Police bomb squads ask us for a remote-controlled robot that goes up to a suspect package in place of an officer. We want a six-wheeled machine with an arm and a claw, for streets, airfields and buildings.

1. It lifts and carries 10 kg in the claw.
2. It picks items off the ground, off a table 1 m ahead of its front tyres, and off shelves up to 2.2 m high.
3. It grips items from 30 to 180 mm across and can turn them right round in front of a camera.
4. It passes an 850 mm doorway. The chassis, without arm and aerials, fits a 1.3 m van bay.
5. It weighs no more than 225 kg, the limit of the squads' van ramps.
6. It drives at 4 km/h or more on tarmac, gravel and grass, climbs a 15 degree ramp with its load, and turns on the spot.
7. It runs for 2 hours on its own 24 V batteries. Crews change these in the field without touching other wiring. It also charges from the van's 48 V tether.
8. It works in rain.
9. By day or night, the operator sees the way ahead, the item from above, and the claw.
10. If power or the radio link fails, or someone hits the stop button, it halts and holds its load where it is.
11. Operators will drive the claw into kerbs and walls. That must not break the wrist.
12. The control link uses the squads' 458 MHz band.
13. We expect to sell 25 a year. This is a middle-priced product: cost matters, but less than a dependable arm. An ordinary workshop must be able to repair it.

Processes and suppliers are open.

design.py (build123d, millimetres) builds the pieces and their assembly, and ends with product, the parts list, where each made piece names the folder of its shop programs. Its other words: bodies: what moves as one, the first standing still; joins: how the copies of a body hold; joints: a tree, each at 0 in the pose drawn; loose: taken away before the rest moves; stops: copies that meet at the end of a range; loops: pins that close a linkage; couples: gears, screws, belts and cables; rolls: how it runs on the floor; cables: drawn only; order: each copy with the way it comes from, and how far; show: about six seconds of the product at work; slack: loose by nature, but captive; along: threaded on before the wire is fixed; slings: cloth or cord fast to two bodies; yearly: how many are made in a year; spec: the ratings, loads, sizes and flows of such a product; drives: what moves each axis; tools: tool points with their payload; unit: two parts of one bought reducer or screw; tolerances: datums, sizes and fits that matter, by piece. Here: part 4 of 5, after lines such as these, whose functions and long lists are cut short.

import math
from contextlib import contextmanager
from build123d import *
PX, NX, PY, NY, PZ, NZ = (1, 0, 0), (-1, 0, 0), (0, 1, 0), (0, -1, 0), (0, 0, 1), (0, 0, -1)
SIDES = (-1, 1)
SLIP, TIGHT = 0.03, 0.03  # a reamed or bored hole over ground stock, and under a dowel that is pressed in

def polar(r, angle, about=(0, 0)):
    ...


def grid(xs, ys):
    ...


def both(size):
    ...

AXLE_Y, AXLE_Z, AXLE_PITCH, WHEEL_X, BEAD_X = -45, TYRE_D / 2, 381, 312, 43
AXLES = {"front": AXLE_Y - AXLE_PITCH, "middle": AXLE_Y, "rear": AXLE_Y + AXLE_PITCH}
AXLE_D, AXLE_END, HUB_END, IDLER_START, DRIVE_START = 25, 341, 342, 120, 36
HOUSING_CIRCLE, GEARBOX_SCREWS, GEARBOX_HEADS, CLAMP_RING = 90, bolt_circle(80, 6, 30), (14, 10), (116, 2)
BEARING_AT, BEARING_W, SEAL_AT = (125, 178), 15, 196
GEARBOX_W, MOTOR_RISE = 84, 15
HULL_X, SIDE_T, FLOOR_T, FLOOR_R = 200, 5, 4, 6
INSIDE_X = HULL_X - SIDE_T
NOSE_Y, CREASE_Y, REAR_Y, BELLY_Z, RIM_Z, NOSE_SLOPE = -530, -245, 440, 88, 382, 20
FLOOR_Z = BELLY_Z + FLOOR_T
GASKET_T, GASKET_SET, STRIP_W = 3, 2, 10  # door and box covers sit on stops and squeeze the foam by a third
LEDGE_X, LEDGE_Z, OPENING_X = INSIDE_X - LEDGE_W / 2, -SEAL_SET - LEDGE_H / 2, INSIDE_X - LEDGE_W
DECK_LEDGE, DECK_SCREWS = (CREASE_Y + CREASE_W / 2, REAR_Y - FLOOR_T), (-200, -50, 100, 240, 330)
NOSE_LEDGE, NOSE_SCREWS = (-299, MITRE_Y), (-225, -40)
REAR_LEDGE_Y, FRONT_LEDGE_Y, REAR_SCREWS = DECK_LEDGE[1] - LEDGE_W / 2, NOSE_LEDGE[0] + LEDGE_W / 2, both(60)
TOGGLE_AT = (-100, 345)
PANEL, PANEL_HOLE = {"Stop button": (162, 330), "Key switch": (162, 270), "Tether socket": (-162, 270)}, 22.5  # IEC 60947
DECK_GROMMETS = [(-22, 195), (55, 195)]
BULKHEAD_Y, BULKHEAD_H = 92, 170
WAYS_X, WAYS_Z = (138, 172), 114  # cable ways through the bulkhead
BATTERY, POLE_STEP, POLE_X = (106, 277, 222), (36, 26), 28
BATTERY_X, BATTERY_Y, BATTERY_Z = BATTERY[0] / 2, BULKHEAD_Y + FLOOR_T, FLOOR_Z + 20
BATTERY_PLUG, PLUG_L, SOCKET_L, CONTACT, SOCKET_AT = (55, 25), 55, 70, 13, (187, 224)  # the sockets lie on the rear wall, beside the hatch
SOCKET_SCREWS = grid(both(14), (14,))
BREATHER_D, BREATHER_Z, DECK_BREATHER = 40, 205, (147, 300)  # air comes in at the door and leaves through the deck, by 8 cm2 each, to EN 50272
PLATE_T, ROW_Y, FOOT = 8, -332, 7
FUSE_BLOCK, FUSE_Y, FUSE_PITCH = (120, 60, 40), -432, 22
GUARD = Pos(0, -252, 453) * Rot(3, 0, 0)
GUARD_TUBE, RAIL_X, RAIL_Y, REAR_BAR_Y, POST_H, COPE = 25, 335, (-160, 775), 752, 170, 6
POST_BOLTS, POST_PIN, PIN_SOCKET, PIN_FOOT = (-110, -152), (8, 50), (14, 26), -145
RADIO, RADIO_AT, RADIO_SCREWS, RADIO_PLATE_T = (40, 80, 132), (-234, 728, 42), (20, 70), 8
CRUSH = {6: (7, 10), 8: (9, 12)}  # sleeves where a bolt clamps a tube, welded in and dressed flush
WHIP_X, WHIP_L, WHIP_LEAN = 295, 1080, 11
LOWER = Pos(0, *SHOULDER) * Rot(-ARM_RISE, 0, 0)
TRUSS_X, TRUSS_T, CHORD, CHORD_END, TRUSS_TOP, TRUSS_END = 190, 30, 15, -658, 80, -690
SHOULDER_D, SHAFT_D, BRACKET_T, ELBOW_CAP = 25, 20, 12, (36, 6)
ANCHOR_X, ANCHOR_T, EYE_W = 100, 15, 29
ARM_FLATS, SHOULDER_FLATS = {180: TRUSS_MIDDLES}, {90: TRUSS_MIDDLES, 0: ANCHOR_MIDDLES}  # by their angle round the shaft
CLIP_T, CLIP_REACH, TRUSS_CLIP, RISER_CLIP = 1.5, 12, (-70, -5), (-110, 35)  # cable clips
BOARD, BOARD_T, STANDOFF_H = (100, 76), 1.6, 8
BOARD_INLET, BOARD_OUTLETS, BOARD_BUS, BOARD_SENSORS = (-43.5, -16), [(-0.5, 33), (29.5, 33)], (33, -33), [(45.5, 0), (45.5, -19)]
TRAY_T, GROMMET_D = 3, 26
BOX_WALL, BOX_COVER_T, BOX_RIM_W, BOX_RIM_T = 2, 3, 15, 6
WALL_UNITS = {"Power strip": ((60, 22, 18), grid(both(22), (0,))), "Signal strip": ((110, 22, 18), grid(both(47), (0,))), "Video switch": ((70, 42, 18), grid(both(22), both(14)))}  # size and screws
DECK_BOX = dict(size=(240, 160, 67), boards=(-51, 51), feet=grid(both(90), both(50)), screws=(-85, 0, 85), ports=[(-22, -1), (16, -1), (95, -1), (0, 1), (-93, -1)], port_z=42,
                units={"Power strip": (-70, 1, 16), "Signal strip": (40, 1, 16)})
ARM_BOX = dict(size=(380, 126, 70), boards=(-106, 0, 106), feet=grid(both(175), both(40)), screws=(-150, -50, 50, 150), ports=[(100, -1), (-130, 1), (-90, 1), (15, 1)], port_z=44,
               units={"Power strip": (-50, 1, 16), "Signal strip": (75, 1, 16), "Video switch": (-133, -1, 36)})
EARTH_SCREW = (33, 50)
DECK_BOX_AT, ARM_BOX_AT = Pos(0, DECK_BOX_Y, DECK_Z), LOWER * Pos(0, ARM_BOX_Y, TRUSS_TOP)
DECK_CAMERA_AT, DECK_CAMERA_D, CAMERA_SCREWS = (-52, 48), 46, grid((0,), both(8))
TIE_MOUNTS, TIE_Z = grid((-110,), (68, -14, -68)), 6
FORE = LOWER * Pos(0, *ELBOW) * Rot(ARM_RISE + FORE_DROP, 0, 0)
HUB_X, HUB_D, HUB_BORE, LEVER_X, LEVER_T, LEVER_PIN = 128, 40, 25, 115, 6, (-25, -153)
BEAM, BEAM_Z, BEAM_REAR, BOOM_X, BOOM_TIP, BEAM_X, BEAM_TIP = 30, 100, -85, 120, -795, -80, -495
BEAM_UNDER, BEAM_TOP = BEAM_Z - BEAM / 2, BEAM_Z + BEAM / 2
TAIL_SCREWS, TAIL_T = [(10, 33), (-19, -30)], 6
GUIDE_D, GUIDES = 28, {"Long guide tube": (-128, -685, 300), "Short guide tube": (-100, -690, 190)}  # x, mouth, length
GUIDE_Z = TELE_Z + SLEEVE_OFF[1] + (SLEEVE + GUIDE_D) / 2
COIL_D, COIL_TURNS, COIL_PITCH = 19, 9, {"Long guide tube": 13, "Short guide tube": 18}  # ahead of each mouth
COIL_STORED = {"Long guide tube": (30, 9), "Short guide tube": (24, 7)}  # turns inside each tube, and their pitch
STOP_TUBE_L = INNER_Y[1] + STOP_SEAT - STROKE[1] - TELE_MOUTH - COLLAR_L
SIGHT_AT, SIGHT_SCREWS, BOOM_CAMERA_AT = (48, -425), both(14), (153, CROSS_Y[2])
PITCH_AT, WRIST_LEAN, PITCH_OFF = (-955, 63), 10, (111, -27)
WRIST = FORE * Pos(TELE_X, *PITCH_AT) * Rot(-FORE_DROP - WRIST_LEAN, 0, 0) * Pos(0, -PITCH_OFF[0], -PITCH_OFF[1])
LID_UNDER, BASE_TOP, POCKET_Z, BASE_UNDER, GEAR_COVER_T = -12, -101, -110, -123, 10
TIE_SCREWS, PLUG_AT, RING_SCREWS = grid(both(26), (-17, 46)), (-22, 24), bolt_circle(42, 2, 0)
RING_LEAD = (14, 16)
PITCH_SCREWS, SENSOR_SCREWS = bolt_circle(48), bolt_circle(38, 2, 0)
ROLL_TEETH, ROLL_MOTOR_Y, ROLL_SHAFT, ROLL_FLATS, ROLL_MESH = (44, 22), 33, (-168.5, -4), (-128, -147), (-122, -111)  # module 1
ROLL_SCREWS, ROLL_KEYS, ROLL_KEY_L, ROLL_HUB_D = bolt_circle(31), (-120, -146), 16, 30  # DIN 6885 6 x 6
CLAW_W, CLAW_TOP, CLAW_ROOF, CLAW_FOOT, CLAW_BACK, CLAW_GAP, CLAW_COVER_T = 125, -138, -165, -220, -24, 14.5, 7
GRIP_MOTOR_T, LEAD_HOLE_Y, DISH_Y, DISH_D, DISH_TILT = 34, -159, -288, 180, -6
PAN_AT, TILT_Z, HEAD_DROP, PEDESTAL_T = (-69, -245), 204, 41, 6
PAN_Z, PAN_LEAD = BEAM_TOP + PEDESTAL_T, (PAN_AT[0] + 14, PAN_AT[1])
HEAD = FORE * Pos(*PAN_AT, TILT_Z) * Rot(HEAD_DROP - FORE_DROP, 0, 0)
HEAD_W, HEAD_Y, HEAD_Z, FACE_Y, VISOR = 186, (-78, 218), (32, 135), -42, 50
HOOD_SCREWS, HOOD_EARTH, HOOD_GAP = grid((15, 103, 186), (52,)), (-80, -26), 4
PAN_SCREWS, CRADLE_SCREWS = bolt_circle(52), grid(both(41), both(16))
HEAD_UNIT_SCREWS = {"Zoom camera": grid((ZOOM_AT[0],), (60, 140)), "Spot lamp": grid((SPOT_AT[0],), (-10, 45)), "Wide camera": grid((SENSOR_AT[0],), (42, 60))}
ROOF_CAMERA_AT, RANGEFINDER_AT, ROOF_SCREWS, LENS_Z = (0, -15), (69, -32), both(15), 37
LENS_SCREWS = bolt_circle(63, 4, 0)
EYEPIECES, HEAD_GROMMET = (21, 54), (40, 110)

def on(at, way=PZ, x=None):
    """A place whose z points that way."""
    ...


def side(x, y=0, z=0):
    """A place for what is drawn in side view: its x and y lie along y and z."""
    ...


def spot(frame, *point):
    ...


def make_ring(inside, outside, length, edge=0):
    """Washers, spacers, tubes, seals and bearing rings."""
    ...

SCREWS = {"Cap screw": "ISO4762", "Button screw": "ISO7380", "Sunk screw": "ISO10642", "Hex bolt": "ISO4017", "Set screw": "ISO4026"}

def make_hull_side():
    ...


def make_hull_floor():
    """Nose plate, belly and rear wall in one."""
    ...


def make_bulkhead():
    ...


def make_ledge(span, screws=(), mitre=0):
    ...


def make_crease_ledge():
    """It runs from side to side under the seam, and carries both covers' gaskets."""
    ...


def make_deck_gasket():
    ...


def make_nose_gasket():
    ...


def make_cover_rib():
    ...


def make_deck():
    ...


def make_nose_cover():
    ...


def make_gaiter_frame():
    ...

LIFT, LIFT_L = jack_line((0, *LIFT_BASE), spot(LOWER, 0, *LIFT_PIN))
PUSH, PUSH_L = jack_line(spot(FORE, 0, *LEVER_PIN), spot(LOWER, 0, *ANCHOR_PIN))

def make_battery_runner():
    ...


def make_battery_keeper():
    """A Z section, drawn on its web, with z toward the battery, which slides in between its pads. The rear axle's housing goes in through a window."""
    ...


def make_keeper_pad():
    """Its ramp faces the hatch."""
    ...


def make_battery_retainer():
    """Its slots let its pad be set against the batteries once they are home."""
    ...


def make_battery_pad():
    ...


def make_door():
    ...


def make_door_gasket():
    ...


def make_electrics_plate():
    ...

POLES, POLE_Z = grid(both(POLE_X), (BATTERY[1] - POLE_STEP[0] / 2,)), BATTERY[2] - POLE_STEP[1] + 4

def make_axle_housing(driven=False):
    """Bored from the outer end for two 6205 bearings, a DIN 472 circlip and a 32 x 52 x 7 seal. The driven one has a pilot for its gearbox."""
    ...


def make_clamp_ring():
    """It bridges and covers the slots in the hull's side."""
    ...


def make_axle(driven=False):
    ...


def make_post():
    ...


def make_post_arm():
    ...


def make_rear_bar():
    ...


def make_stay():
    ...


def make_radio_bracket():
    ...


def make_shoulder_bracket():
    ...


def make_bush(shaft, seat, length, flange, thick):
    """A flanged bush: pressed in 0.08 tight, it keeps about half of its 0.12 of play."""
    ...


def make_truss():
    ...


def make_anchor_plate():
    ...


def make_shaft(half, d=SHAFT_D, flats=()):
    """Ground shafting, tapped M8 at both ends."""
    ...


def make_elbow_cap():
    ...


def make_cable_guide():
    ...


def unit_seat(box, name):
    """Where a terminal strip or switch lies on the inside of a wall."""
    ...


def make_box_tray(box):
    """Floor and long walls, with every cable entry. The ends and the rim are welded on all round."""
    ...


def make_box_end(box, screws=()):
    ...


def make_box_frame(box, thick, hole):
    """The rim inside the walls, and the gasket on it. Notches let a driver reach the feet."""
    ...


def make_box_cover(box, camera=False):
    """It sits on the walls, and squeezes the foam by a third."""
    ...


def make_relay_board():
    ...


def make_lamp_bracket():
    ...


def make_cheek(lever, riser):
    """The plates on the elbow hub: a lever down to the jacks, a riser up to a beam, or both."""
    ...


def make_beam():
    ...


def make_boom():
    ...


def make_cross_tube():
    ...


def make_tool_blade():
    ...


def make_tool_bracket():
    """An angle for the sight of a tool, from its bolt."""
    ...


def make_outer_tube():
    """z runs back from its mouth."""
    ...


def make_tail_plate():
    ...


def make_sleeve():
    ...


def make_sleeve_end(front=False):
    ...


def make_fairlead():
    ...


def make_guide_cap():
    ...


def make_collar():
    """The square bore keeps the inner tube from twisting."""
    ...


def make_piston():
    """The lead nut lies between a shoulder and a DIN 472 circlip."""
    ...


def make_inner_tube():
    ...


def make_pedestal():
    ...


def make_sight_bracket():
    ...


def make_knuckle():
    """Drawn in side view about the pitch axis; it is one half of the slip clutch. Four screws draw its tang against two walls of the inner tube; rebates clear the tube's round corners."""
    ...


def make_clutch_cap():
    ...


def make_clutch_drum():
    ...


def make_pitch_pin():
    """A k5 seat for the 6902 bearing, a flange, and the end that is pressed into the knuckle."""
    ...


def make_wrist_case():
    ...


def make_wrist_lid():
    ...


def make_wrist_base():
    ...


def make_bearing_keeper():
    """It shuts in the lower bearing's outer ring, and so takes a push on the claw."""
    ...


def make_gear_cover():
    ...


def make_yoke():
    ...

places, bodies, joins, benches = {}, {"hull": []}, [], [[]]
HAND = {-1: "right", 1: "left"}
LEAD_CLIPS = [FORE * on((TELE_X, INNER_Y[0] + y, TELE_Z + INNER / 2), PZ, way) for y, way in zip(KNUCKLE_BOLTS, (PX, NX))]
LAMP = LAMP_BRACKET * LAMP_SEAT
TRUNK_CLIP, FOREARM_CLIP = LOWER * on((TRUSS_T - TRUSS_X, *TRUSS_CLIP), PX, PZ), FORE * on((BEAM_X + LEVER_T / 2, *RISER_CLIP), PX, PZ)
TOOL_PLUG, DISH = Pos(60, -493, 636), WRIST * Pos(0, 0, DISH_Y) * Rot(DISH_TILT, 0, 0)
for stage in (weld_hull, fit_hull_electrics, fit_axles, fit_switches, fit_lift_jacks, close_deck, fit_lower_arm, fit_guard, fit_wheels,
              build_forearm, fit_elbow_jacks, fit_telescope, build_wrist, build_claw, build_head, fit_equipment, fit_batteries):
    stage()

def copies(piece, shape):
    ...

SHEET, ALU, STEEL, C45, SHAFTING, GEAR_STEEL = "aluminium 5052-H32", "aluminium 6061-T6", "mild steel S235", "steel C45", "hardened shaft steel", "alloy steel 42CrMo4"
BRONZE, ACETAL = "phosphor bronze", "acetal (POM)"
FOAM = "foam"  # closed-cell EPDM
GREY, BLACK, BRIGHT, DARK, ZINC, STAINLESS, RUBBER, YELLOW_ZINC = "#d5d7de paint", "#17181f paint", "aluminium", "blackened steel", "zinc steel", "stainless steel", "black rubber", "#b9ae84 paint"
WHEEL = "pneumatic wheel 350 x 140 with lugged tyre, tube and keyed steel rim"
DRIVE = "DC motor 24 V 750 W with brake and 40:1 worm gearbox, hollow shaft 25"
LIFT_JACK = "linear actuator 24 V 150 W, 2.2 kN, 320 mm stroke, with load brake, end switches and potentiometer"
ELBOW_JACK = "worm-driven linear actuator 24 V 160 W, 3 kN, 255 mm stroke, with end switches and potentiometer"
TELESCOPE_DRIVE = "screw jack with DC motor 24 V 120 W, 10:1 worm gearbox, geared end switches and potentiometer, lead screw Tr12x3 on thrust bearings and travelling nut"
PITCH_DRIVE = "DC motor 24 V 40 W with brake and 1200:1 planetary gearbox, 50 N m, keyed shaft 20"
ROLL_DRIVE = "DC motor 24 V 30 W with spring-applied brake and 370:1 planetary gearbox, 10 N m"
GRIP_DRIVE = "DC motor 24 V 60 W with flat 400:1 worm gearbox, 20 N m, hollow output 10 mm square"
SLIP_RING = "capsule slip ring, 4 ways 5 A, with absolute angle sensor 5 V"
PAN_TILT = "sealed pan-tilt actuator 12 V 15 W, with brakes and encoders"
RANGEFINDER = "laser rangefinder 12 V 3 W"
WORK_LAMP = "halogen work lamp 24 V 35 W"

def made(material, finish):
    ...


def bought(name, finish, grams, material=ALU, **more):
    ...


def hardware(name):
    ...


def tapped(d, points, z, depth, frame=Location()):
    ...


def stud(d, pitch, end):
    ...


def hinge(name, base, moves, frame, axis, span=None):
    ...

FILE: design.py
def slide(name, base, moves, frame, axis, span):
    return {**hinge(name, base, moves, frame, axis, span), "type": "slide"}


PIECES = {
    "Hull floor": made(SHEET, GREY),
    "Hull side": made(SHEET, GREY),
    "Bulkhead": made(SHEET, GREY),
    "Battery runner": made(ALU, GREY),
    "Battery keeper": made(SHEET, GREY),
    "Rear ledge": made(ALU, GREY),
    "Front ledge": made(ALU, GREY),
    "Deck ledge": made(ALU, GREY),
    "Nose ledge": made(ALU, GREY),
    "Crease ledge": made(ALU, GREY),
    "Deck gasket": made(FOAM, RUBBER),
    "Nose gasket": made(FOAM, RUBBER),
    "Battery pad": made(FOAM, RUBBER),
    "Keeper pad": made(FOAM, RUBBER),
    "Door gasket": made(FOAM, RUBBER),
    "Door": made(SHEET, GREY),
    "Cover rib": made(ALU, BRIGHT),
    "Deck": made(SHEET, GREY),
    "Nose cover": made(SHEET, GREY),
    "Gaiter frame": made(SHEET, GREY),
    "Battery retainer": made(STEEL, ZINC),
    "Electrics plate": made(SHEET, GREY),
    "Axle housing": made(ALU, BRIGHT),
    "Drive housing": made(ALU, BRIGHT),
    "Clamp ring": made(STEEL, ZINC),
    "Bearing spacer": made(ALU, BRIGHT),
    "Axle": made(C45, ZINC),
    "Drive axle": made(C45, ZINC),
    "Wheel washer": made(C45, "brass"),
    "Rail": made(STEEL, BLACK),
    "Rear bar": made(STEEL, BLACK),
    "Post": made(STEEL, BLACK),
    "Post arm": made(STEEL, BLACK),
    "Pin socket": made(STEEL, BLACK),
    "Crush tube M8": made(STEEL, BLACK),
    "Crush tube M6": made(STEEL, BLACK),
    "Stay": made(STEEL, BLACK),
    "Radio bracket": made(STEEL, BLACK),
    "Shoulder bracket": made(ALU, BLACK),
    "Shoulder bush": made(BRONZE, "bronze"),
    "Truss": made(ALU, BLACK),
    "Anchor plate": made(ALU, BLACK),
    "Shoulder shaft": made(SHAFTING, DARK),
    "Base shaft": made(SHAFTING, DARK),
    "Arm shaft": made(SHAFTING, DARK),
    "Anchor shaft": made(SHAFTING, DARK),
    "Lever shaft": made(SHAFTING, DARK),
    "End washer": made("stainless steel 303", STAINLESS),
    "Elbow cap": made(STEEL, BLACK),
    "Spacer 15": made(ALU, BRIGHT),
    "Spacer 45": made(ALU, BRIGHT),
    "Spacer 95": made(ALU, BRIGHT),
    "Spacer 140": made(ALU, BLACK),
    "Thrust ring": made(ACETAL, "white plastic"),
    "Cable guide": made("brass C260", "brass"),
    "Lamp bracket": made(STEEL, BLACK),
    "Deck box tray": made(SHEET, GREY),
    "Deck box end": made(SHEET, GREY),
    "Deck box rim": made(SHEET, GREY),
    "Deck box gasket": made(FOAM, RUBBER),
    "Deck box cover": made(SHEET, GREY),
    "Arm box tray": made(SHEET, GREY),
    "Arm box end": made(SHEET, GREY),
    "Arm box rim": made(SHEET, GREY),
    "Arm box gasket": made(FOAM, RUBBER),
    "Arm box cover": made(SHEET, GREY),
    "Relay board": made("FR4", "green plastic"),
    "Elbow hub": made(STEEL, BLACK),
    "Riser": made(STEEL, BLACK),
    "Lever": made(STEEL, BLACK),
    "Lever with riser": made(STEEL, BLACK),
    "Beam": made(STEEL, BLACK),
    "Boom": made(STEEL, BLACK),
    "Cross tube": made(STEEL, BLACK),
    "Tool blade": made(STEEL, BLACK),
    "Sleeve": made(STEEL, BLACK),
    "Sleeve front": made(STEEL, BLACK),
    "Sleeve rear": made(STEEL, BLACK),
    "Outer tube": made(STEEL, BLACK),
    "Tail plate": made(STEEL, BLACK),
    "Long guide tube": made(STEEL, BLACK),
    "Short guide tube": made(STEEL, BLACK),
    "Guide cap": made(ALU, BRIGHT),
    "Elbow bush": made(BRONZE, "bronze"),
    "Collar": made(BRONZE, "bronze"),
    "Piston": made(BRONZE, "bronze"),
    "Inner tube": made("structural steel S355", "nickel"),
    "Stop tube": made(ALU, BRIGHT),
    "Tool bracket": made(STEEL, BLACK),
    "Fairlead": made(ACETAL, "white plastic"),
    "Pedestal": made(SHEET, BLACK),
    "Sight bracket": made(SHEET, BLACK),
    "Knuckle": made("aluminium 7075-T6", BRIGHT),
    "Clutch cap": made("aluminium 7075-T6", BRIGHT),
    "Clutch drum": made(BRONZE, "bronze"),
    "Pitch pin": made("stainless steel 303", STAINLESS),
    "Wrist case": made(ALU, BLACK),
    "Yoke": made(ALU, BLACK),
    "Wrist lid": made(ALU, BLACK),
    "Wrist base": made(ALU, BLACK),
    "Gear cover": made(ALU, BLACK),
    "Bearing keeper": made(STEEL, ZINC),
    "Bearing cheek": made(ALU, BRIGHT),
    "Motor cheek": made(ALU, BRIGHT),
    "Roll shaft": made(SHAFTING, DARK),
    "Roll gear": made(GEAR_STEEL, DARK),
    "Roll pinion": made(GEAR_STEEL, DARK),
    "Claw body": made(ALU, BLACK),
    "Claw cover": made(ALU, BLACK),
    "Claw spacer": made(ALU, BRIGHT),
    "Finger pin": made(GEAR_STEEL, DARK),
    "Finger gear": made(GEAR_STEEL, DARK),
    "Grip pinion": made(GEAR_STEEL, DARK),
    "Finger plate A": made(STEEL, BLACK),
    "Finger plate B": made(STEEL, BLACK),
    "Jaw": made(ACETAL, "white plastic"),
    "Head tray": made(SHEET, GREY),
    "Head hood": made(SHEET, GREY),
    "Face gasket": made(FOAM, RUBBER),
    "Hood gasket": made(FOAM, RUBBER),
    "Lens ring": made(ALU, BRIGHT),
    "Tyre": bought(WHEEL, "#353234 rubber", 2600, "rubber NR"),
    "Rim": bought(WHEEL, "white paint", 1750, "steel DC01"),
    "Valve": bought(WHEEL, "chrome", 12, "brass C360"),
    "Sprocket": bought("double simplex sprocket 06B, 38 teeth, rows 18 apart, bore 25 with keyway, six web holes", DARK, 1730, C45),
    "Chain": bought("roller chain 06B-1, 118 links", DARK, 460, C45),
    "Drive gearmotor": bought(DRIVE, "dark grey paint", 8200, threads=[t for s in SIDES for t in tapped(8, GEARBOX_SCREWS, s * GEARBOX_W / 2, -18 * s)]),
    "Drive sleeve": bought(DRIVE, "steel", 420, C45),
    "Wheel key": bought("parallel key DIN 6885 A 8x7x110", "steel", 47, C45),
    "Drive key": bought("parallel key DIN 6885 A 8x7x56", "steel", 24, C45),
    "Lock washer M12": bought("wedge-lock washer pair M12", ZINC, 3, C45),
    "Spring washer M6": bought("conical spring washer DIN 6796 6", ZINC, 1.4, "spring steel"),
    "Roll key": bought("parallel key DIN 6885 A 6x6x16", "steel", 4, C45),
    "Circlip 22": bought("circlip DIN 472 22x1", DARK, 1, "spring steel", flexible=True),
    "Finger bush": bought("wrapped plain bush 10x12x20", "bronze", 5, BRONZE),
    "Pinion bush": bought("wrapped plain bush 15x17x10", "bronze", 4, BRONZE),
    "Jaw pad": bought("grooved nitrile gripper pad 36 x 30 x 8 on a steel back", RUBBER, 22, "rubber NBR"),
    "Shaft seal": bought("radial lip seal 32x52x7 NBR", RUBBER, 16, "rubber NBR"),
    "Circlip 52": bought("circlip DIN 472 52x2", DARK, 8, "spring steel", flexible=True),
    "Circlip 25": bought("circlip DIN 471 25x1.2", DARK, 2, "spring steel", flexible=True),
    "Circlip 20": bought("circlip DIN 471 20x1.2", DARK, 1.3, "spring steel", flexible=True),
    "Bearing 6205 inner ring": {"bought": "BEARING 6205"},
    "Bearing 6205 outer ring": {"bought": "BEARING 6205"},
    "Bearing 6802 inner ring": {"bought": "BEARING 6802"},
    "Bearing 6802 outer ring": {"bought": "BEARING 6802"},
    "Bearing 6804 inner ring": {"bought": "BEARING 6804"},
    "Bearing 6804 outer ring": {"bought": "BEARING 6804"},
    "Bearing 6902 inner ring": {"bought": "BEARING 6902"},
    "Bearing 6902 outer ring": {"bought": "BEARING 6902"},
    "Lift jack": bought(LIFT_JACK, "dark grey paint", 3400),
    "Lift rod": bought(LIFT_JACK, "chrome", 900, "stainless steel 304"),
    "Elbow jack": bought(ELBOW_JACK, BRIGHT, 850),
    "Elbow jack tube": bought(ELBOW_JACK, DARK, 450, STEEL),
    "Elbow motor": bought(ELBOW_JACK, YELLOW_ZINC, 700, "steel DC01"),
    "Elbow rod": bought(ELBOW_JACK, "chrome", 500, "stainless steel 304"),
    "Telescope gearbox": bought(TELESCOPE_DRIVE, BRIGHT, 700, threads=tapped(6, TAIL_SCREWS, 0, -16)),
    "Telescope motor": bought(TELESCOPE_DRIVE, YELLOW_ZINC, 700, "steel DC01"),
    "Lead screw": bought(TELESCOPE_DRIVE, "steel", 580, C45),
    "Lead nut": bought(TELESCOPE_DRIVE, "bronze", 55, BRONZE),
    "Pitch gearmotor": bought(PITCH_DRIVE, BLACK, 1500, threads=tapped(5, PITCH_SCREWS, 0, 12)),
    "Pitch output": bought(PITCH_DRIVE, "steel", 230, C45),
    "Roll gearmotor": bought(ROLL_DRIVE, "steel", 440, threads=tapped(3, ROLL_SCREWS, 0, 9)),
    "Roll motor shaft": bought(ROLL_DRIVE, "steel", 15, C45),
    "Grip gearmotor": bought(GRIP_DRIVE, BLACK, 650),
    "Grip motor shaft": bought(GRIP_DRIVE, "steel", 16, C45),
    "Slip ring": bought(SLIP_RING, "black plastic", 35, "PC"),
    "Slip ring rotor": bought(SLIP_RING, "black plastic", 4, "PC"),
    "Wrist plug": bought("keyed circular plug and panel socket, 12 poles 5 A", "chrome", 60, threads=stud(12, 1, -12)),
    "Side plug": bought("snap-in blanking plug 25 mm", "black plastic", 10, "PA6"),
    "Pitch sensor": bought("magnetic angle sensor 5 V with plug", "dark grey plastic", 30, "PBT-GF30"),
    "Sensor magnet": {"bought": "MAGNET 6x3"},
    "Rivet nut M4": bought("rivet nut M4", ZINC, 1.5, STEEL, threads=tapped(4, [(0, 0)], 1, -10)),
    "Rivet nut M8": bought("rivet nut M8 with wide flange", ZINC, 8, STEEL, threads=tapped(8, [(0, 0)], 2, -15)),
    "Wide washer M6": bought("wide washer 6.4 x 24 x 1.6", STAINLESS, 5, "stainless steel 304"),
    "Tool plug": bought("keyed cable plug, 4 poles 5 A", "grey plastic", 30, "PA6"),
    "Pan base": bought(PAN_TILT, BLACK, 600, threads=tapped(6, PAN_SCREWS, 0, 14)),
    "Pan body": bought(PAN_TILT, BLACK, 900),
    "Tilt cradle": bought(PAN_TILT, BLACK, 160, threads=tapped(5, CRADLE_SCREWS, HEAD_Z[0], -12)),
    "Zoom camera": bought("sealed colour zoom camera 12 V 6 W", "black plastic", 800, threads=tapped(4, HEAD_UNIT_SCREWS["Zoom camera"], HEAD_Z[0] + TRAY_T, 10)),
    "Spot lamp": bought("sealed spot lamp 12 V 10 W", "black plastic", 250, threads=tapped(4, HEAD_UNIT_SCREWS["Spot lamp"], HEAD_Z[0] + TRAY_T, 10)),
    "Wide camera": bought("sealed wide-angle camera 12 V 2 W", "black plastic", 120, threads=tapped(4, HEAD_UNIT_SCREWS["Wide camera"], HEAD_Z[0] + TRAY_T, 10)),
    "Roof camera": bought("low-light camera 12 V 5 W", "#3a3840 paint", 700, threads=tapped(4, grid((0,), ROOF_SCREWS), 0, 10) + tapped(3, LENS_SCREWS, 0, -9, on((0, -38, LENS_Z), NY, PX))),
    "Rangefinder": bought(RANGEFINDER, "#b8abb0 paint", 380, threads=tapped(4, grid((0,), ROOF_SCREWS), 0, 10)),
    "Rangefinder lens": bought(RANGEFINDER, "#16161c plastic", 4, "glass"),
    "Window": bought("coated camera window 53.6 x 3", "#5f8794 plastic", 30, "glass"),
    "Sight camera": bought("claw camera 12 V 3 W", BLACK, 400, threads=tapped(6, grid((0,), SIGHT_SCREWS), 0, -12)),
    "Boom camera": bought("sealed aiming camera 12 V 2 W", BLACK, 90, threads=tapped(4, CAMERA_SCREWS, 0, 10)),
    "Deck camera": bought("sealed driving camera 12 V 2 W", "#8d8a92 paint", 130, threads=tapped(4, CAMERA_SCREWS, 0, 10)),
    "Work lamp": bought(WORK_LAMP, "#2e2a1c paint", 300, threads=tapped(8, [(0, 0)], 0, 14)),
    "Lamp bulb": bought(WORK_LAMP, "chrome", 25),
    "Lamp bezel": bought(WORK_LAMP, "chrome", 40),
    "Lamp glass": bought(WORK_LAMP, "#2e2a1c plastic", 75, "glass"),
    "Battery": bought("sealed front-terminal lead battery 12 V 55 Ah with handle", "dark grey plastic", 17000, "ABS", threads=tapped(6, POLES, POLE_Z, -10)),
    "Pole fuse": bought("terminal fuse 58 V 150 A in an insulating boot", "black plastic", 40, "PA6-GF30", threads=stud(6, 1, -8)),
    "Pole terminal": bought("terminal bolt M6 in an insulating boot", "black plastic", 12, "PA6-GF30", threads=stud(6, 1, -8)),
    "Battery socket": bought("keyed battery socket with covered stud terminals, 2 poles 175 A", "red plastic", 140, "PC", threads=tapped(4, SOCKET_SCREWS, 0, 10, on((0, 0, 0), NY, PX))),
    "Battery plug": bought("keyed battery plug, 2 poles 175 A", "red plastic", 130, "PC"),
    "Breather": bought("hooded vent M40x1.5 with flame gauze, 8 cm2", "black plastic", 25, "PA6", threads=stud(BREATHER_D, 1.5, -10)),
    "Drive controller": bought("two-channel motor controller 24 V 2 x 60 A, 120 A peak, with brake outputs", BLACK, 650),
    "Contactor": bought("contactor 24 V 150 A", "black plastic", 400, "PA6-GF30"),
    "Fuse block": bought("fuse block 32 V with bolt-in fuses of 125, 40, 25, 10 and 10 A", "black plastic", 330, "PA6-GF30"),
    "Minus bar": bought("covered terminal bar, 5 studs, 250 A", "black plastic", 160, "PA6-GF30"),
    "Converter": bought("DC converter 24 V to 12 V 6 A", BRIGHT, 130),
    "Charger": bought("charge regulator 48 V to 24 V 8 A", BRIGHT, 700),
    "Tilt sensor": bought("two-axis inclinometer 12 V 0.3 W, on RS-485", BLACK, 30),
    "Junction box": bought("sealed junction box with eight membrane entries and terminals, 24 V 10 A", BLACK, 210),
    "Power strip": bought("terminal strip, 2 poles 60 A, four ways each", "grey plastic", 60, "PA6", threads=tapped(4, WALL_UNITS["Power strip"][1], 0, 10)),
    "Signal strip": bought("terminal strip with keyed plugs, 8 A, for 12 V, bus, video and tool pair", "green plastic", 70, "PA6", threads=tapped(4, WALL_UNITS["Signal strip"][1], 0, 10)),
    "Video switch": bought("video switch 12 V 1 W, six inputs, on RS-485", BLACK, 70, threads=tapped(4, WALL_UNITS["Video switch"][1], 0, 10)),
    "Stop button": bought("emergency stop button 22 mm, 24 V 6 A", "red plastic", 60, "PA6", threads=stud(22, 1, -14)),
    "Key switch": bought("key switch 22 mm, 24 V 6 A", "chrome", 70, threads=stud(22, 1, -14)),
    "Tether socket": bought("keyed panel socket, 12 poles 10 A", "chrome", 60, threads=stud(22, 1, -14)),
    "Toggle switch": bought("sealed toggle switch 24 V 15 A", "chrome", 35, threads=stud(12, 1, 11)),
    "Panel nut M22": bought("panel nut M22x1", "chrome", 9, "brass C360", threads=tapped(22, [(0, 0)], 0, 5)),
    "Panel nut M40": bought("panel nut M40x1.5", "black plastic", 4, "PA6-GF30", threads=[{**tapped(BREATHER_D, [(0, 0)], 0, 5)[0], "pitch": 1.5}]),
    "Panel nut M12": bought("panel nut M12x1", "chrome", 3, "brass C360", threads=[{**tapped(12, [(0, 0)], 0, 3)[0], "pitch": 1}]),
    "Radio": bought("radio modem 458 MHz 12 V 5 W in a die-cast case", GREY, 600, threads=tapped(8, [(-RADIO[0] / 2, 0)], RADIO[2], -10) + tapped(4, grid((0,), RADIO_SCREWS), 0, -10, side(0))),
    "Short aerial": bought("aerial 458 MHz", "black plastic", 60, threads=stud(8, 1.25, -8)),
    "Whip aerial": bought("whip aerial with video transmitter base, 12 V 3 W", DARK, 200, "stainless steel 304", threads=stud(8, 1.25, -38)),
    "Gaiter": bought("sewn gaiter of neoprene fabric, oval foot, 40 mm neck", "#3a363a rubber", 110, "fabric"),
    "Hose clip": bought("worm-drive hose clip 32-50 x 12", STAINLESS, 25, "stainless steel 304"),
    "Deck grommet": bought("multi-cable membrane grommet 26 for 3 mm sheet", RUBBER, 3, "rubber EPDM"),
    "Box grommet": bought("multi-cable membrane grommet 26 for 2 mm sheet", RUBBER, 3, "rubber EPDM"),
    "Bulkhead grommet": bought("multi-cable membrane grommet 26 for 4 mm sheet", RUBBER, 3, "rubber EPDM"),
    "Drain valve": bought("snap-in duckbill drain 12 for 4 mm sheet", RUBBER, 2, "rubber EPDM"),
    "Cable clip 6": bought("rubber-lined P-clip 6 mm", DARK, 4, STEEL),
    "Cable clip 9": bought("rubber-lined P-clip 9 mm", DARK, 7, STEEL),
    "Cable clip 13": bought("rubber-lined P-clip 13 mm", DARK, 11, STEEL),
    "Tie mount": bought("self-adhesive tie mount 14 x 14 with cable tie", "white plastic", 1, "PA6"),
    "Rail plug": bought("ribbed tube plug 25 x 2", "black plastic", 4, "LDPE"),
    "Boom pad": bought("rubber sleeve for 30 mm square tube", "#5b7a7c rubber", 50, "rubber EPDM"),
    "Dish": bought("steel dish 180 mm", "chrome", 200, "stainless steel 304", prop=True),
    "Dowel 4x16": {"bought": "ISO2338 4x16"},
    "Dowel 5x28": {"bought": "ISO2338 5x28"},
    "Dowel 6x16": {"bought": "ISO2338 6x16"},
    "Dowel 6x24": {"bought": "ISO2338 6x24"},
    "Dowel 8x50": {"bought": "ISO2338 8x50"},
    "Nose stud": {"bought": "STUD M6x20"},
    "Clinch nut M4": {"bought": "CLINCH M4"},
    "Clinch nut M5": {"bought": "CLINCH M5"},
    "Blind clinch nut M6": bought("blind self-clinching nut M6", DARK, 5, STEEL, threads=tapped(6, [(0, 0)], -0.9, 9)),
    "Door standoff": {"bought": "STANDOFF M4x6"},
    "Standoff": bought("blind self-clinching standoff M3x8", ZINC, 0.7, STEEL, threads=tapped(3, [(0, 0)], STANDOFF_H, -6)),
    "Jam nut M10": hardware("ISO4035 M10"),
    "Washer M10": hardware("ISO7089 M10"),
    "Wing nut M6": hardware("DIN315 M6"),
    "Lock nut M4": hardware("ISO10511 M4"),
    "Lock nut M5": hardware("ISO7040 M5"),
    "Lock nut M6": hardware("ISO7040 M6"),
    "Lock nut M8": hardware("ISO7040 M8"),
    "Lock nut M10": hardware("ISO7040 M10"),
}
PIECES.update({name: hardware(name.replace(kind, standard)) for name in places for kind, standard in SCREWS.items() if name.startswith(kind)})
PIECES["Sunk screw M8x20"].update(finish=DARK)
for name, entry in PIECES.items():
    if "bought" not in entry:
        entry["folder"] = name.lower().replace(" ", "_")


# ---------------------------------------------------------------- cables

def via(body, frame, *points):
    return [(body, Vector(spot(frame, *p))) for p in points]


def hull(*points):
    return via("hull", Location(), *points)


def arm(*points):
    return via("lower arm", LOWER, *points)


def fore(*points):
    return via("forearm", FORE, *points)


def wrist(*points):
    return via("wrist", WRIST, *points)


def head(*points):
    return via("head", HEAD, *points)


def cable(d, stations, finish=RUBBER):
    """A cable through these stations, in a fair curve."""
    through = []
    for k, (body, p) in enumerate(stations):
        legs = [b[1] - a[1] for a, b in zip(stations[max(k - 1, 0):k + 1], stations[max(k, 1):k + 2])]
        way = sum((leg / leg.length ** 2 for leg in legs), Vector()).normalized()
        through.append([body, [round(v, 1) for v in p], [round(v, 2) for v in way]])
    return {"d": d, "finish": finish, "through": through}

def coil(tube):
    """A coiled lead: the turns that its guide tube stores give the telescope its stroke."""
    (x, mouth, _), (stored, close) = GUIDES[tube], COIL_STORED[tube]
    return fore(*[(u, mouth - (close if k < 0 else COIL_PITCH[tube]) * k / 4, v)
                  for k in range(-4 * stored, 4 * COIL_TURNS + 1) for u, v in [polar(COIL_D / 2, 90 * k + 90, (x, GUIDE_Z))]])


def within(box, *points):
    return via("hull", DECK_BOX_AT, *points) if box is DECK_BOX else via("lower arm", ARM_BOX_AT, *points)


def plug(box, board, at, *points):
    """Up from a socket on a board."""
    x, top = box["boards"][board] + at[0], STANDOFF_H + BOARD_T
    return within(box, (x, at[1], top), (x, at[1], top + 20), *points)


def strip(box, name, along):
    """Onto the face of a unit on a box's wall."""
    return within(box, *[spot(unit_seat(box, name), along, up, WALL_UNITS[name][0][2] + out) for up, out in ((22, 9), (8, 0))])


def port(box, n, dx=0, dz=0):
    """Out through a grommet."""
    x, s = box["ports"][n]
    return within(box, *[(x + dx, s * (box["size"][1] / 2 + reach), box["port_z"] + dz) for reach in both(10)])


def fuse(n, x, *points):
    """Off a stud of the fuse block, and back between the gearboxes."""
    y, top = FUSE_Y + FUSE_PITCH * (2 - n), FLOOR_Z + PLATE_T + FUSE_BLOCK[2]
    return hull((x, y, top), (x, y + 22, top + 12 + 10 * n), (x, -345, top + 14 + 14 * n), *points)


def to_rear(x, y=-185, dz=0):
    """Along the belly and through a grommet in the bulkhead."""
    return [*[(x, station, FLOOR_Z + 8 + dz) for station in (y, y + 40, -50, 0)], (x, BULKHEAD_Y - 12, WAYS_Z + dz), (x, BULKHEAD_Y + 16, WAYS_Z + dz)]


def to_socket(s):
    """Outside a battery's keeper, under the rear axle and up to its socket."""
    return [*to_rear(133 * s), (133 * s, 200, 114), (142 * s, 372, 116), (152 * s, SOCKET_Y, SOCKET_FOOT - 28), (152 * s, SOCKET_Y, SOCKET_FOOT)]


def to_deck_box(s):
    """One of the deck box's two supply cores, from the belly to the power strip."""
    dx = 2.7 * s
    return (hull(*to_rear(-142.5, dz=-dx), (-142 + dx, 190, 165 - dx), (-143 + dx, 200.7, 310), (-110, 200.7, 354 - dx), (-50, 200.7, 354 - dx), (dx - 22, 200.7, 378), (dx - 22, 200.7, 394))
            + port(DECK_BOX, 0, dx, -6)[::-1] + within(DECK_BOX, (dx - 40, -20, 42), (2 * dx - 66, 25, 44)) + strip(DECK_BOX, "Power strip", 6 + 2 * dx))


def behind(name, dx=0, dz=0):
    """Onto the terminals of a fitting in the rear wall."""
    x, z = PANEL[name]
    return [(x + dx, REAR_Y - reach, z + dz) for reach in (62, 40)]


def clipped(body, clip, d, way=1):
    return via(body, clip, *[(d / 2 + CLIP_REACH, way * y, d / 2 + CLIP_T) for y in both(8)])


RED, PALE = "red rubber", "#8d8a92 rubber"
POLE_Y, LUG_Z = BATTERY_Y + POLES[0][1] + 10, BATTERY_Z + POLE_Z + 6
SOCKET_Y, SOCKET_FOOT, PLUG_END = REAR_Y - FLOOR_T - BATTERY_PLUG[1] / 2, SOCKET_AT[1] - BATTERY_PLUG[0] / 2, SOCKET_AT[0] - SOCKET_L - PLUG_L
LINK = [(134, SOCKET_Y, SOCKET_FOOT), (133, SOCKET_Y, FLOOR_Z + 50), (120, SOCKET_Y, FLOOR_Z + 20), (88, SOCKET_Y, FLOOR_Z + 8), (50, SOCKET_Y, FLOOR_Z + 7)]
MOTOR_GLAND, TRUNK_END = spot(side(0, AXLES["front"], AXLE_Z) * Rot(0, 0, MOTOR_RISE), 220, 4, 0)[1:], (85, -282, 166)
FIRST, SECOND = BOARD_OUTLETS

# Rails
#   24 V battery   two 12 V 55 Ah batteries in series, each with a 150 A fuse and a keyed plug; 10 A fuses to the key switch and from the charger
#   24 V keyed     the drive controller's logic, and through the right toggle the converter
#   24 V switched  behind the contactor, whose coil runs through the key switch, the stop button and the controller's link watchdog;
#                  fuses of 125 A (wheels, 2 x 25 mm2), 40 A (arm box, 2 x 6 mm2) and 25 A (deck box, 2 x 4 mm2); a power strip in each box;
#                  25 A on each relay board, and 1 A in each of its brake feeds
#   12 V 6 A       converter, by the signal strips and the junction box: cameras, video switch, spot lamp, rangefinder, pan-tilt unit,
#                  radio, video transmitter, tilt sensor (by the drive controller's bus plug) and the boards' logic, 5 A in all
#   5 V 0.5 A      one regulator on each relay board: its logic, potentiometers and angle sensors
#   12 V 0.1 A     one regulator on each relay board, behind its relay: the gate drivers
#   48 V 4 A       tether, to the charge regulator, which the left toggle cuts off
# The RS-485 bus runs with the 12 V. Video runs from the junction box to the video switch, and by the signal strips to the transmitter.
# Loads, with peak current, driver and cable; every return goes to the minus bar
#   wheel motors and their brakes           90 A each    drive controller, motor and brake outputs   2 x 10 + 2 x 0.75 mm2
#   lift jacks, pots, end switches          8 A each     deck box board 1, J2 and J5, J3 and J6      2 x 1.5 + 5 x 0.14 mm2
#   tool plug                               3 A          deck box board 2, J2                        signal strips and trunk, forearm trunk
#   work lamp                               1.5 A        deck box board 2, J3                        2 x 0.75 mm2
#   elbow jacks, pots, end switches         9.5 A each   arm box board 1, J2 and J5, J3 and J6       2 x 1.5 + 5 x 0.14 mm2
#   roll motor, brake, angle sensor         2.5 A        arm box board 2, J2 and J5                  forearm trunk, slack lead
#   grip motor                              3.5 A        arm box board 2, J3                         forearm trunk, slack lead, slip ring
#   telescope motor, pot, end switches      8 A          arm box board 3, J2 and J5                  2 x 1 + 5 x 0.14 mm2
#   pitch motor, brake, angle sensor        3 A          arm box board 3, J3 and J6                  forearm trunk, two coiled leads
#   pan-tilt unit, brakes, encoders         1.3 A        its own driver on the RS-485 bus            signal trunk, forearm trunk
# Each board holds its motors to these currents in steps of 33 mA; the elbow jacks get less where their lever is long, so that they give 600 N m at most.
# The stop button cuts wheels and arm: the brakes close without current, and the worms and screws lock themselves.
CABLES = [
    # Each battery's leads to its plug; the link between the sockets lies in the belly, below the runners' tops
    *[cable(9, hull((s * (BATTERY_X - POLE_X), POLE_Y, LUG_Z), (s * 18, 412, LUG_Z - 34), (s * 20, SOCKET_Y, SOCKET_AT[1] + 16), (s * PLUG_END, SOCKET_Y, SOCKET_AT[1] - CONTACT)), finish)
      for s, finish in zip(SIDES, (RED, RUBBER))],
    *[cable(9, hull((s * (BATTERY_X + POLE_X), POLE_Y, LUG_Z), (s * 52, 400, LUG_Z - 10), (s * 39, 419, SOCKET_AT[1] + 46), (s * PLUG_END, SOCKET_Y, SOCKET_AT[1] + CONTACT)), finish)
      for s, finish in zip(SIDES, (RUBBER, RED))],
    cable(9, hull(*LINK, *[(-x, y, z) for x, y, z in reversed(LINK)])),
    # Hull: plus, minus, the contactor's output and tap to the fuses, and the controller's pair
    cable(9, hull((23, -246, 122), (70, -240, 114), *to_socket(1)), RED),
    cable(9, hull((-128, -250, 112), *to_socket(-1))),
    cable(9, fuse(0, -4, (-4, -282, 135)), RED),
    cable(3, fuse(3, -4, (-6, -305, 175), (-10, -282, 150)), RED),
    cable(9, fuse(0, 18, (32, -322, 158), (40, -306, 142)), RED),
    cable(9, hull((-62, -274, 113), (-40, -296, 113), (25, -304, 113))),
    # Wheel motors, and the tilt sensor
    cable(13, hull((120, -294, 124), (112, -245, 138), (88, -214, 185), (77, *MOTOR_GLAND))),
    cable(13, hull((118, -322, 142), (100, -308, 180), (55, -282, 192), (0, -250, 190), (-52, -224, 200), (-77, *MOTOR_GLAND))),
    cable(3, hull((96, -273, 108), (96, -294, 108))),
    # Fuse to key switch, and on to the controller's logic; stop circuit: key switch, stop button, contactor coil, watchdog output
    cable(3, fuse(3, 20, (60, -325, 172), (96, -288, 150), (128, -255, 140), *to_rear(139.5), (145, 210, 145), (152, 305, 250), *behind("Key switch", -5)), RED),
    cable(3, hull((146, -294, 112), (144, -245, 108), *to_rear(142.5), (150, 210, 145), (160, 305, 250), *behind("Key switch", 5)), RED),
    cable(3, hull(*behind("Key switch", 0, 5)[::-1], *behind("Stop button", 0, -5)), RED),
    cable(3, hull((23, -242, 108), (80, -230, 103), *to_rear(145.5), (152, 210, 150), (158, 305, 300), *behind("Stop button", 0, 5)), RED),
    cable(3, hull((23, -276, 118), (40, -280, 118), (46, -294, 118))),
    # Converter and its toggle switch; the charger's toggle switch
    cable(5, hull((70, -294, 134), (64, -235, 134), (48, -204, 122), (22, -198, 116))),
    *[cable(5, hull(*start, (s * 160, -200, 215), (s * 152, -125, 320), (s * 156, -104, 342), (s * (INSIDE_X - 24), *TOGGLE_AT)))
      for s, start in ((-1, [(-22, -200, 116), (-110, -212, 135)]), (1, [(-70, -307, 140), (-55, -270, 165), (0, -225, 175), (125, -200, 170)]))],
    # Tether: power to the charge regulator and on to the fuses; data to the controller's bus terminals
    cable(6, hull((-135, -307, 130), (-160, -262, 135), *to_rear(-175), (-172, 210, 145), (-166, 305, 250), *behind("Tether socket", -4))),
    cable(5, fuse(4, -20, (-50, -325, 190), (-57, -325, 156)), RED),
    cable(5, hull((-104, -307, 112), (-104, -274, 112))),
    cable(3, hull((25, -304, 126), (-25, -296, 126), (-110, -255, 134), *to_rear(-168), (-164, 210, 145), (-158, 305, 250), *behind("Tether socket", 4))),
    # Supply and return, 12 V and bus to the deck box, and the lift jacks' cables back from it
    cable(5, fuse(2, -20, (-60, -290, 184), (-110, -250, 154)) + to_deck_box(-1), RED),
    cable(5, hull((-144, -250, 112)) + to_deck_box(1)),
    cable(4, hull((10, -192, 112), (40, -176, 108), (150, -170, 112), *to_rear(180, -130), (180, 175, 160), (165, 187, 320), (110, 187, 358), (0, 187, 360), (-22, 187, 378), (-22, 187, 398))
          + port(DECK_BOX, 0, 0, 7)[::-1] + within(DECK_BOX, (-12, 0, 50)) + strip(DECK_BOX, "Signal strip", -48)),
    *[cable(6, plug(DECK_BOX, 0, at, (-32 + 12 * s, 5, 47)) + port(DECK_BOX, 0, 5 * s, 2) + hull((-22 + 5 * s, 193, 398), (-22 + 5 * s, 193, 377), (-22 + 9 * s, 165, 354), (33 * s, 60, 345), (33 * s, -15, 328))
            + via(f"{HAND[s]} lift jack", LIFT, (33 * s, 195, 0))) for s, at in zip(SIDES, BOARD_OUTLETS)],
    # In both boxes: supply and bus from the strips to each board, and the sensor and brake cores that branch from each motor's cable
    *[cable(d, plug(box, n, at, (0.75 * (x + at[0]) + 0.25 * box["units"][name][0], at[1] + 16, high)) + strip(box, name, 14 * n - 20))
      for box in (DECK_BOX, ARM_BOX) for n, x in enumerate(box["boards"]) for d, at, name, high in ((5, BOARD_INLET, "Power strip", 44), (3, BOARD_BUS, "Signal strip", 40))],
    *[cable(2, plug(box, n, BOARD_SENSORS[k], (box["boards"][n] + 36, 14, 38)) + plug(box, n, BOARD_OUTLETS[k])[::-1])
      for box, channels in ((DECK_BOX, grid((0,), (0, 1))), (ARM_BOX, [*grid((0, 2), (0, 1)), (1, 0)])) for n, k in channels],
    # The tool's pair, the video switch, and the arm box's earth straps
    cable(3, plug(DECK_BOX, 1, FIRST, (52, 42, 41)) + strip(DECK_BOX, "Signal strip", 14)),
    cable(5, within(ARM_BOX, (-98, -52, 40), (-50, -48, 44), (20, -18, 50), (75, 12, 52)) + strip(ARM_BOX, "Signal strip", 24)),
    *[cable(2, within(ARM_BOX, (182 * s, *EARTH_SCREW), (160 * s, 26, 52), (60 * s - 50, 20, 56)) + strip(ARM_BOX, "Power strip", 27 * s)) for s in SIDES],
    # Radio, video transmitter and deck camera
    cable(5, strip(DECK_BOX, "Signal strip", -38)[::-1] + within(DECK_BOX, (-30, 34, 54), (-76, -28, 53)) + port(DECK_BOX, 4)
          + within(DECK_BOX, (-98, -118, 48), (-107, -116, 72), *[(x, y + v, DECK_BOX["size"][2] + TIE_Z) for x, y in TIE_MOUNTS[::-1] for v in both(8)])
          + hull((-130, 425, 450), (-185, 470, 418), (-240, 478, 412)) + via("hull", GUARD * Pos(*RADIO_AT), (-24, -6, -54)), "#c9c6c8 rubber"),
    cable(5, strip(DECK_BOX, "Signal strip", 4)[::-1] + within(DECK_BOX, (26, 42, 44), (8, 54, 42)) + port(DECK_BOX, 3, 5, -2)
          + hull((60, 475, 415), (220, 500, 400), (285, 503, 425)) + via("hull", GUARD, (WHIP_X, REAR_BAR_Y, -25.5))),
    cable(3, strip(DECK_BOX, "Signal strip", -28)[::-1] + within(DECK_BOX, (5, 50, 47)) + port(DECK_BOX, 3, 0, 5) + within(DECK_BOX, (-22, 102, 64), (-48, 86, 88), (DECK_CAMERA_AT[0], 68, 94))),
    # Work lamp, with two slack turns
    cable(6, plug(DECK_BOX, 1, SECOND, (86, 5, 47)) + port(DECK_BOX, 2) + hull((150, 140, 402), (150, 40, 402), (160, -20, 450), (150, 45, 490), (145, 100, 450), (140, 55, 412), (146, 10, 448), (160, 70, 470), (175, 150, 480))
          + via("lower arm", LAMP, (0, -45, -25), (0, -40, 13))),
    # Arm trunk in its grey sleeve, and its two cores: from fuse and minus bar, and to the power strip
    cable(13, hull(TRUNK_END, (142, -258, 158), *to_rear(170), (168, 185, 165), (162, 195, 300), (124, 195, 350), (76, 195, 358), (*DECK_GROMMETS[1], 386), (*DECK_GROMMETS[1], 400),
                   (32, 198, 460), (-14, 208, 506), (-55, 245, 488), (-105, 305, 472), (-146, 372, 456), (-150, 398, 488))
          + clipped("lower arm", TRUNK_CLIP, 13) + arm((-150, -128, 22), (-146, -165, 65), (-140, -205, 116)) + port(ARM_BOX, 1)[::-1], PALE),
    cable(5, fuse(1, 10, (40, -306, 168), Vector(TRUNK_END) - (0, 2.6, 0)), RED),
    cable(5, hull((-84, -262, 124), (-74, -262, 146), (-25, -268, 166), (40, -280, 164), Vector(TRUNK_END) + (0, 2.6, 0))),
    *[cable(5, port(ARM_BOX, 1, 2.6 * s)[:1] + within(ARM_BOX, (2 * s - 116, 26 + 2 * s, 42), (-70, 14 + 3 * s, 36)) + strip(ARM_BOX, "Power strip", 18 - 3 * s), finish)
      for s, finish in zip(SIDES, (RED, RUBBER))],
    # Signal trunk: 12 V, bus, video and the tool's pair
    cable(6, strip(DECK_BOX, "Signal strip", 44)[::-1] + within(DECK_BOX, (68, 20, 52), (24, -35, 48)) + port(DECK_BOX, 1) + hull((10, 150, 412), (20, 20, 408), (65, -50, 425), (108, -30, 505), (80, 15, 566))
          + arm((15, -320, -58), (-95, -292, -32), (-136, -290, 5), (-136, -255, 55), (-112, -222, 105)) + port(ARM_BOX, 2)[::-1] + within(ARM_BOX, (-70, 20, 54), (0, 10, 50)) + strip(ARM_BOX, "Signal strip", -32)),
    # Elbow jacks
    cable(7, plug(ARM_BOX, 0, SECOND, (-55, 28, 48), (0, 28, 46)) + port(ARM_BOX, 3) + arm((10, -222, 90), (8, -265, 45), (8, -305, 0), (15, -286, -74), (25, -257, -135), (45, -310, -203), (80, -380, -196))
          + via("left elbow jack", PUSH, (100, 72, -100), (100, 58, -20), (96, 57, 8))),
    cable(6, plug(ARM_BOX, 0, FIRST, (-92, 14, 52), (-50, -4, 58), (20, -6, 58), (80, -26, 52)) + port(ARM_BOX, 0, -5, 0) + arm((118, -480, 135), (125, -555, 105), (70, -590, 85), (10, -545, 90))
          + via("right elbow jack", PUSH, (4, 75, 62), (-17, 57, 40))),
    # The left elbow jack's end switch lead, with its slack wound round the lever shaft's spacer
    cable(4, via("left elbow jack", PUSH, (13, 42, 40), (2, 22, 27), *[(2 - 0.7 * k, *polar(17.5, 110 + 45 * k)) for k in range(13)], (-5, 28, -9), (13, 44, -4))),
    # Telescope motor
    cable(5, plug(ARM_BOX, 2, FIRST, (103, 10, 50)) + port(ARM_BOX, 0, 0, 7) + arm((85, -440, 133), (20, -520, 135), (-30, -610, 125)) + fore((-35, 40, 60), (-35, 90, 85), (-51, 118, 111)), PALE),
    # Forearm trunk and its cores
    *[cable(3, start + within(ARM_BOX, (98, -25, 43)) + port(ARM_BOX, 0, 4, -3)[:1]) for start in (
        *[plug(ARM_BOX, n, at, (0.85 * (ARM_BOX["boards"][n] + at[0]) + 15, 16, 44)) for n, at in ((1, FIRST), (1, SECOND), (2, SECOND))], strip(ARM_BOX, "Signal strip", 42)[::-1])],
    cable(9, port(ARM_BOX, 0, 4, -3) + arm((100, -440, 119), (70, -520, 100), (10, -600, 95)) + fore((-40, -20, 50)) + clipped("forearm", FOREARM_CLIP, 9)
          + fore((-62, -260, 25), (-120, -335, 22), (-167, -385, 48), (-172, -422, 52))),
    # Claw camera, boom camera and tool plug
    cable(6, fore((-172, -462, 89), (-165, -450, 122), (-130, -435, 142), (-95, -455, 140), (-55, -492, 122), (-30, -490, 70), (-10, -445, 46), (SIGHT_AT[0] - 30, SIGHT_AT[1], 45)), "#55535c rubber"),
    cable(4, fore((-172, -486, 89), (-164, -480, 122), (-125, -470, 138), (-75, -480, 128), (-48, -462, 100), (-44, -410, 66), (0, -345, 62), (100, -325, 64), (150, -308, 76), (153, -318, 98), (BOOM_CAMERA_AT[0], -340, 100))),
    cable(5, fore((-172, -462, 39), (-160, -452, 14), (-100, -420, 8), (0, -385, 5)) + via("forearm", TOOL_PLUG, (-2, 2, 30)) + via("tool plug", TOOL_PLUG, (0, 0, 0), (0, 0, -30))),
    # Coiled leads to the pitch sensor and the pitch motor
    cable(6, fore((-172, -422, 76), (-176, -380, 76), (-168, -335, 92), (-138, -328, 112), (-128, -355, GUIDE_Z), (-128, -395, GUIDE_Z)) + coil("Long guide tube")
          + via("slider", FORE, (-135, -835, 100)) + clipped("slider", LEAD_CLIPS[1], 6) + via("slider", FORE, (-145, -912, 98), (-154, -955, 104)), "#3c3a42 rubber"),
    cable(6, via("slider", FORE, (-154, -955, 104), (-181, -975, 80)) + wrist((-66, 122, -105), (-62, 108, -185), (-54, 78, -198), (-49, 80, -160), (-47, 108, -100), (-47, PITCH_OFF[0], -63)), PALE),
    cable(6, fore((-172, -438, 89), (-170, -410, 112), (-155, -355, 128), (-120, -345, 145), (-100, -400, 130), (-100, -480, 120), (-100, -502, GUIDE_Z)) + coil("Short guide tube")
          + via("slider", FORE, (-96, -868, 104), (-102, -884, 93)) + clipped("slider", LEAD_CLIPS[0], 6, -1) + via("slider", FORE, (-92, -932, 106), (-60, -938, 118)) + wrist((95, 125, 15), (110, PITCH_OFF[0], -5)), "#3c3a42 rubber"),
    # Slack lead through the fairlead to the wrist plug
    cable(7, fore((-174, -518, 68), (-174, -560, 68), (-174, -596, 67)) + via("forearm", Location(), (-174, -722, 650), (-173, -765, 530), (-170, -841, 386))
          + via("slider", Location(), (-165, -950, 308), (-162, -1018, 387)) + wrist((-50, 62, -85), (-50, 58, -20), (-26, 68, 35), (-21, 66, 78), (-21, 44, 96), (*PLUG_AT, 72))),
    # Wrist: roll motor, slip ring, and down the roll shaft to the grip motor
    cable(3, wrist((*PLUG_AT, LID_UNDER), (-25, 27, -28), (-17.5, ROLL_MOTOR_Y, -42))),
    cable(2.5, wrist((-20, 22, LID_UNDER), (-19, 8, -24), (-11, -12, -26), (11, -12, -26), (17, 8, -24), (*RING_LEAD, -13), (*RING_LEAD, 0))),
    cable(3, via("claw", WRIST, (0, 0, -16), (0, 0, -140), (0, -0.5, -153), (0, -3, -157.5), (0, -9, LEAD_HOLE_Y), (0, -CLAW_GAP - CLAW_COVER_T, LEAD_HOLE_Y))),
    # Head: through the pan-tilt unit to the zoom camera, which feeds the others
    cable(6, fore((-172, -438, 39), (-165, -415, 20), (-140, -378, 24), (-100, -350, 36), (-58, -285, 48), (*PAN_LEAD, BEAM_UNDER), (*PAN_LEAD, PAN_Z))),
    cable(6, via("neck", FORE, (PAN_AT[0], PAN_AT[1] + 23, 170), (-55, -190, 160), (-10, -150, 160)) + head((74, 140, -55), (58, 135, -25), (*HEAD_GROMMET, 5), (*HEAD_GROMMET, 25), (38, 110, 60), (18, 110, 90), (-9, 110, 95))),
    cable(3, head((-9, 90, 100), (30, 88, 95), (52, 78, 84), (56, 60, 82))),
    cable(2, head((-69, 14, 110), (-80, 4, 108), (-80, -20, 112), (*HOOD_EARTH, HEAD_Z[1] - 10))),
    cable(3, head((-9, 96, 80), (8, 92, 68), (12, 72, 58))),
    *[cable(3, head((-9, 20, 116), (0.6 * x + 2, 0.4 * y + 14, 118), (x, y + 4, 126), (x, y + 4, HEAD_Z[1]))) for x, y in (ROOF_CAMERA_AT, RANGEFINDER_AT)],
]

if __name__ == "__main__":
    assembly = Compound(children=[
        *copies("Hull floor", make_hull_floor()),  # Hull floor
        *copies("Hull side", make_hull_side()),  # Hull side
        *copies("Bulkhead", make_bulkhead()),  # Bulkhead
        *copies("Battery runner", make_battery_runner()),  # Battery runner
        *copies("Battery keeper", make_battery_keeper()),  # Battery keeper
        *copies("Rear ledge", make_ledge(both(OPENING_X), REAR_SCREWS)),  # Rear ledge
        *copies("Front ledge", make_ledge(both(OPENING_X), (0,))),  # Front ledge
        *copies("Deck ledge", make_ledge(DECK_LEDGE, DECK_SCREWS)),  # Deck ledge
        *copies("Nose ledge", make_ledge(NOSE_LEDGE, NOSE_SCREWS, NOSE_SLOPE)),  # Nose ledge
        *copies("Crease ledge", make_crease_ledge()),  # Crease ledge
        *copies("Deck gasket", make_deck_gasket()),  # Deck gasket
        *copies("Nose gasket", make_nose_gasket()),  # Nose gasket
        *copies("Battery pad", make_battery_pad()),  # Battery pad
        *copies("Keeper pad", make_keeper_pad()),  # Keeper pad
        *copies("Door gasket", make_door_gasket()),  # Door gasket
        *copies("Door", make_door()),  # Door
        *copies("Cover rib", make_cover_rib()),  # Cover rib
        *copies("Deck", make_deck()),  # Deck
        *copies("Nose cover", make_nose_cover()),  # Nose cover
        *copies("Gaiter frame", make_gaiter_frame()),  # Gaiter frame
        *copies("Battery retainer", make_battery_retainer()),  # Battery retainer
        *copies("Electrics plate", make_electrics_plate()),  # Electrics plate
        *copies("Axle housing", make_axle_housing()),  # Axle housing
        *copies("Drive housing", make_axle_housing(driven=True)),  # Drive housing
        *copies("Clamp ring", make_clamp_ring()),  # Clamp ring
        *copies("Bearing spacer", make_ring(AXLE_D + 0.2, 32, BEARING_AT[1] - BEARING_AT[0] - BEARING_W, 0.5)),  # Bearing spacer
        *copies("Axle", make_axle()),  # Axle
        *copies("Drive axle", make_axle(driven=True)),  # Drive axle
        *copies("Wheel washer", make_ring(13, 34, 8, 1)),  # Wheel washer
        *copies("Rail", make_ring(GUARD_TUBE - 4, GUARD_TUBE, RAIL_Y[1] - RAIL_Y[0])),  # Rail
        *copies("Rear bar", make_rear_bar()),  # Rear bar
        *copies("Post", make_post()),  # Post
        *copies("Post arm", make_post_arm()),  # Post arm
        *copies("Pin socket", make_ring(POST_PIN[0] - TIGHT, *PIN_SOCKET, 0.5)),  # Pin socket
        *copies("Crush tube M8", make_ring(*CRUSH[8], GUARD_TUBE)),  # Crush tube M8
        *copies("Crush tube M6", make_ring(*CRUSH[6], BEAM)),  # Crush tube M6
        *copies("Stay", make_stay()),  # Stay
        *copies("Radio bracket", make_radio_bracket()),  # Radio bracket
        *copies("Shoulder bracket", make_shoulder_bracket()),  # Shoulder bracket
        *copies("Shoulder bush", make_bush(SHOULDER_D, 32, BRACKET_T, 40, HULL_X - TRUSS_X - 0.3)),  # Shoulder bush
        *copies("Truss", make_truss()),  # Truss
        *copies("Anchor plate", make_anchor_plate()),  # Anchor plate
        *copies("Shoulder shaft", make_shaft(HULL_X + BRACKET_T, SHOULDER_D, SHOULDER_FLATS)),  # Shoulder shaft
        *copies("Base shaft", make_shaft(HULL_X)),  # Base shaft
        *copies("Arm shaft", make_shaft(TRUSS_X, flats=ARM_FLATS)),  # Arm shaft
        *copies("Anchor shaft", make_shaft(ANCHOR_X + ANCHOR_T)),  # Anchor shaft
        *copies("Lever shaft", make_shaft(LEVER_X + LEVER_T)),  # Lever shaft
        *copies("End washer", make_ring(9, 30, 4, 0.5)),  # End washer
        *copies("Elbow cap", make_elbow_cap()),  # Elbow cap
        *copies("Spacer 15", make_ring(21, 30, 15, 1)),  # Spacer 15
        *copies("Spacer 45", make_ring(21, 30, 45, 1)),  # Spacer 45
        *copies("Spacer 95", make_ring(21, 30, 95, 1)),  # Spacer 95
        *copies("Spacer 140", make_ring(21, 30, 140, 1)),  # Spacer 140
        *copies("Thrust ring", make_ring(20.5, 36, 13.6, 1)),  # Thrust ring
        *copies("Cable guide", make_cable_guide()),  # Cable guide
        *copies("Lamp bracket", make_lamp_bracket()),  # Lamp bracket
        *copies("Deck box tray", make_box_tray(DECK_BOX)),  # Deck box tray
        *copies("Deck box end", make_box_end(DECK_BOX)),  # Deck box end
        *copies("Deck box rim", make_box_frame(DECK_BOX, BOX_RIM_T, 4)),  # Deck box rim
        *copies("Deck box gasket", make_box_frame(DECK_BOX, GASKET_T, 5)),  # Deck box gasket
        *copies("Deck box cover", make_box_cover(DECK_BOX, camera=True)),  # Deck box cover
        *copies("Arm box tray", make_box_tray(ARM_BOX)),  # Arm box tray
        *copies("Arm box end", make_box_end(ARM_BOX, [EARTH_SCREW])),  # Arm box end
        *copies("Arm box rim", make_box_frame(ARM_BOX, BOX_RIM_T, 4)),  # Arm box rim
        *copies("Arm box gasket", make_box_frame(ARM_BOX, GASKET_T, 5)),  # Arm box gasket
        *copies("Arm box cover", make_box_cover(ARM_BOX)),  # Arm box cover
        *copies("Relay board", make_relay_board()),  # Relay board
        *copies("Elbow hub", make_ring(HUB_BORE, HUB_D, 2 * HUB_X)),  # Elbow hub
        *copies("Riser", make_cheek(lever=False, riser=True)),  # Riser
        *copies("Lever", make_cheek(lever=True, riser=False)),  # Lever
        *copies("Lever with riser", make_cheek(lever=True, riser=True)),  # Lever with riser
        *copies("Beam", make_beam()),  # Beam
        *copies("Boom", make_boom()),  # Boom
        *copies("Cross tube", make_cross_tube()),  # Cross tube
        *copies("Tool blade", make_tool_blade()),  # Tool blade
        *copies("Sleeve", make_sleeve()),  # Sleeve
        *copies("Sleeve front", make_sleeve_end(front=True)),  # Sleeve front
        *copies("Sleeve rear", make_sleeve_end()),  # Sleeve rear
        *copies("Outer tube", make_outer_tube()),  # Outer tube
        *copies("Tail plate", make_tail_plate()),  # Tail plate
        *copies("Long guide tube", make_ring(GUIDE_D - 2, GUIDE_D, GUIDES["Long guide tube"][2])),  # Long guide tube
        *copies("Short guide tube", make_ring(GUIDE_D - 2, GUIDE_D, GUIDES["Short guide tube"][2])),  # Short guide tube
        *copies("Guide cap", make_guide_cap()),  # Guide cap
        *copies("Elbow bush", make_bush(SHAFT_D, HUB_BORE, 25, 36, 3)),  # Elbow bush
        *copies("Collar", make_collar()),  # Collar
        *copies("Piston", make_piston()),  # Piston
        *copies("Inner tube", make_inner_tube()),  # Inner tube
        *copies("Stop tube", make_ring(34, 38, STOP_TUBE_L)),  # Stop tube
        *copies("Tool bracket", make_tool_bracket()),  # Tool bracket
        *copies("Fairlead", make_fairlead()),  # Fairlead
        *copies("Pedestal", make_pedestal()),  # Pedestal
        *copies("Sight bracket", make_sight_bracket()),  # Sight bracket
        *copies("Knuckle", make_knuckle()),  # Knuckle
        *copies("Clutch cap", make_clutch_cap()),  # Clutch cap
        *copies("Clutch drum", make_clutch_drum()),  # Clutch drum
        *copies("Pitch pin", make_pitch_pin()),  # Pitch pin
        *copies("Wrist case", make_wrist_case()),  # Wrist case
        *copies("Yoke", make_yoke()),  # Yoke
        *copies("Wrist lid", make_wrist_lid()),  # Wrist lid
        *copies("Wrist base", make_wrist_base()),  # Wrist base
        *copies("Gear cover", make_gear_cover()),  # Gear cover
        *copies("Bearing keeper", make_bearing_keeper()),  # Bearing keeper
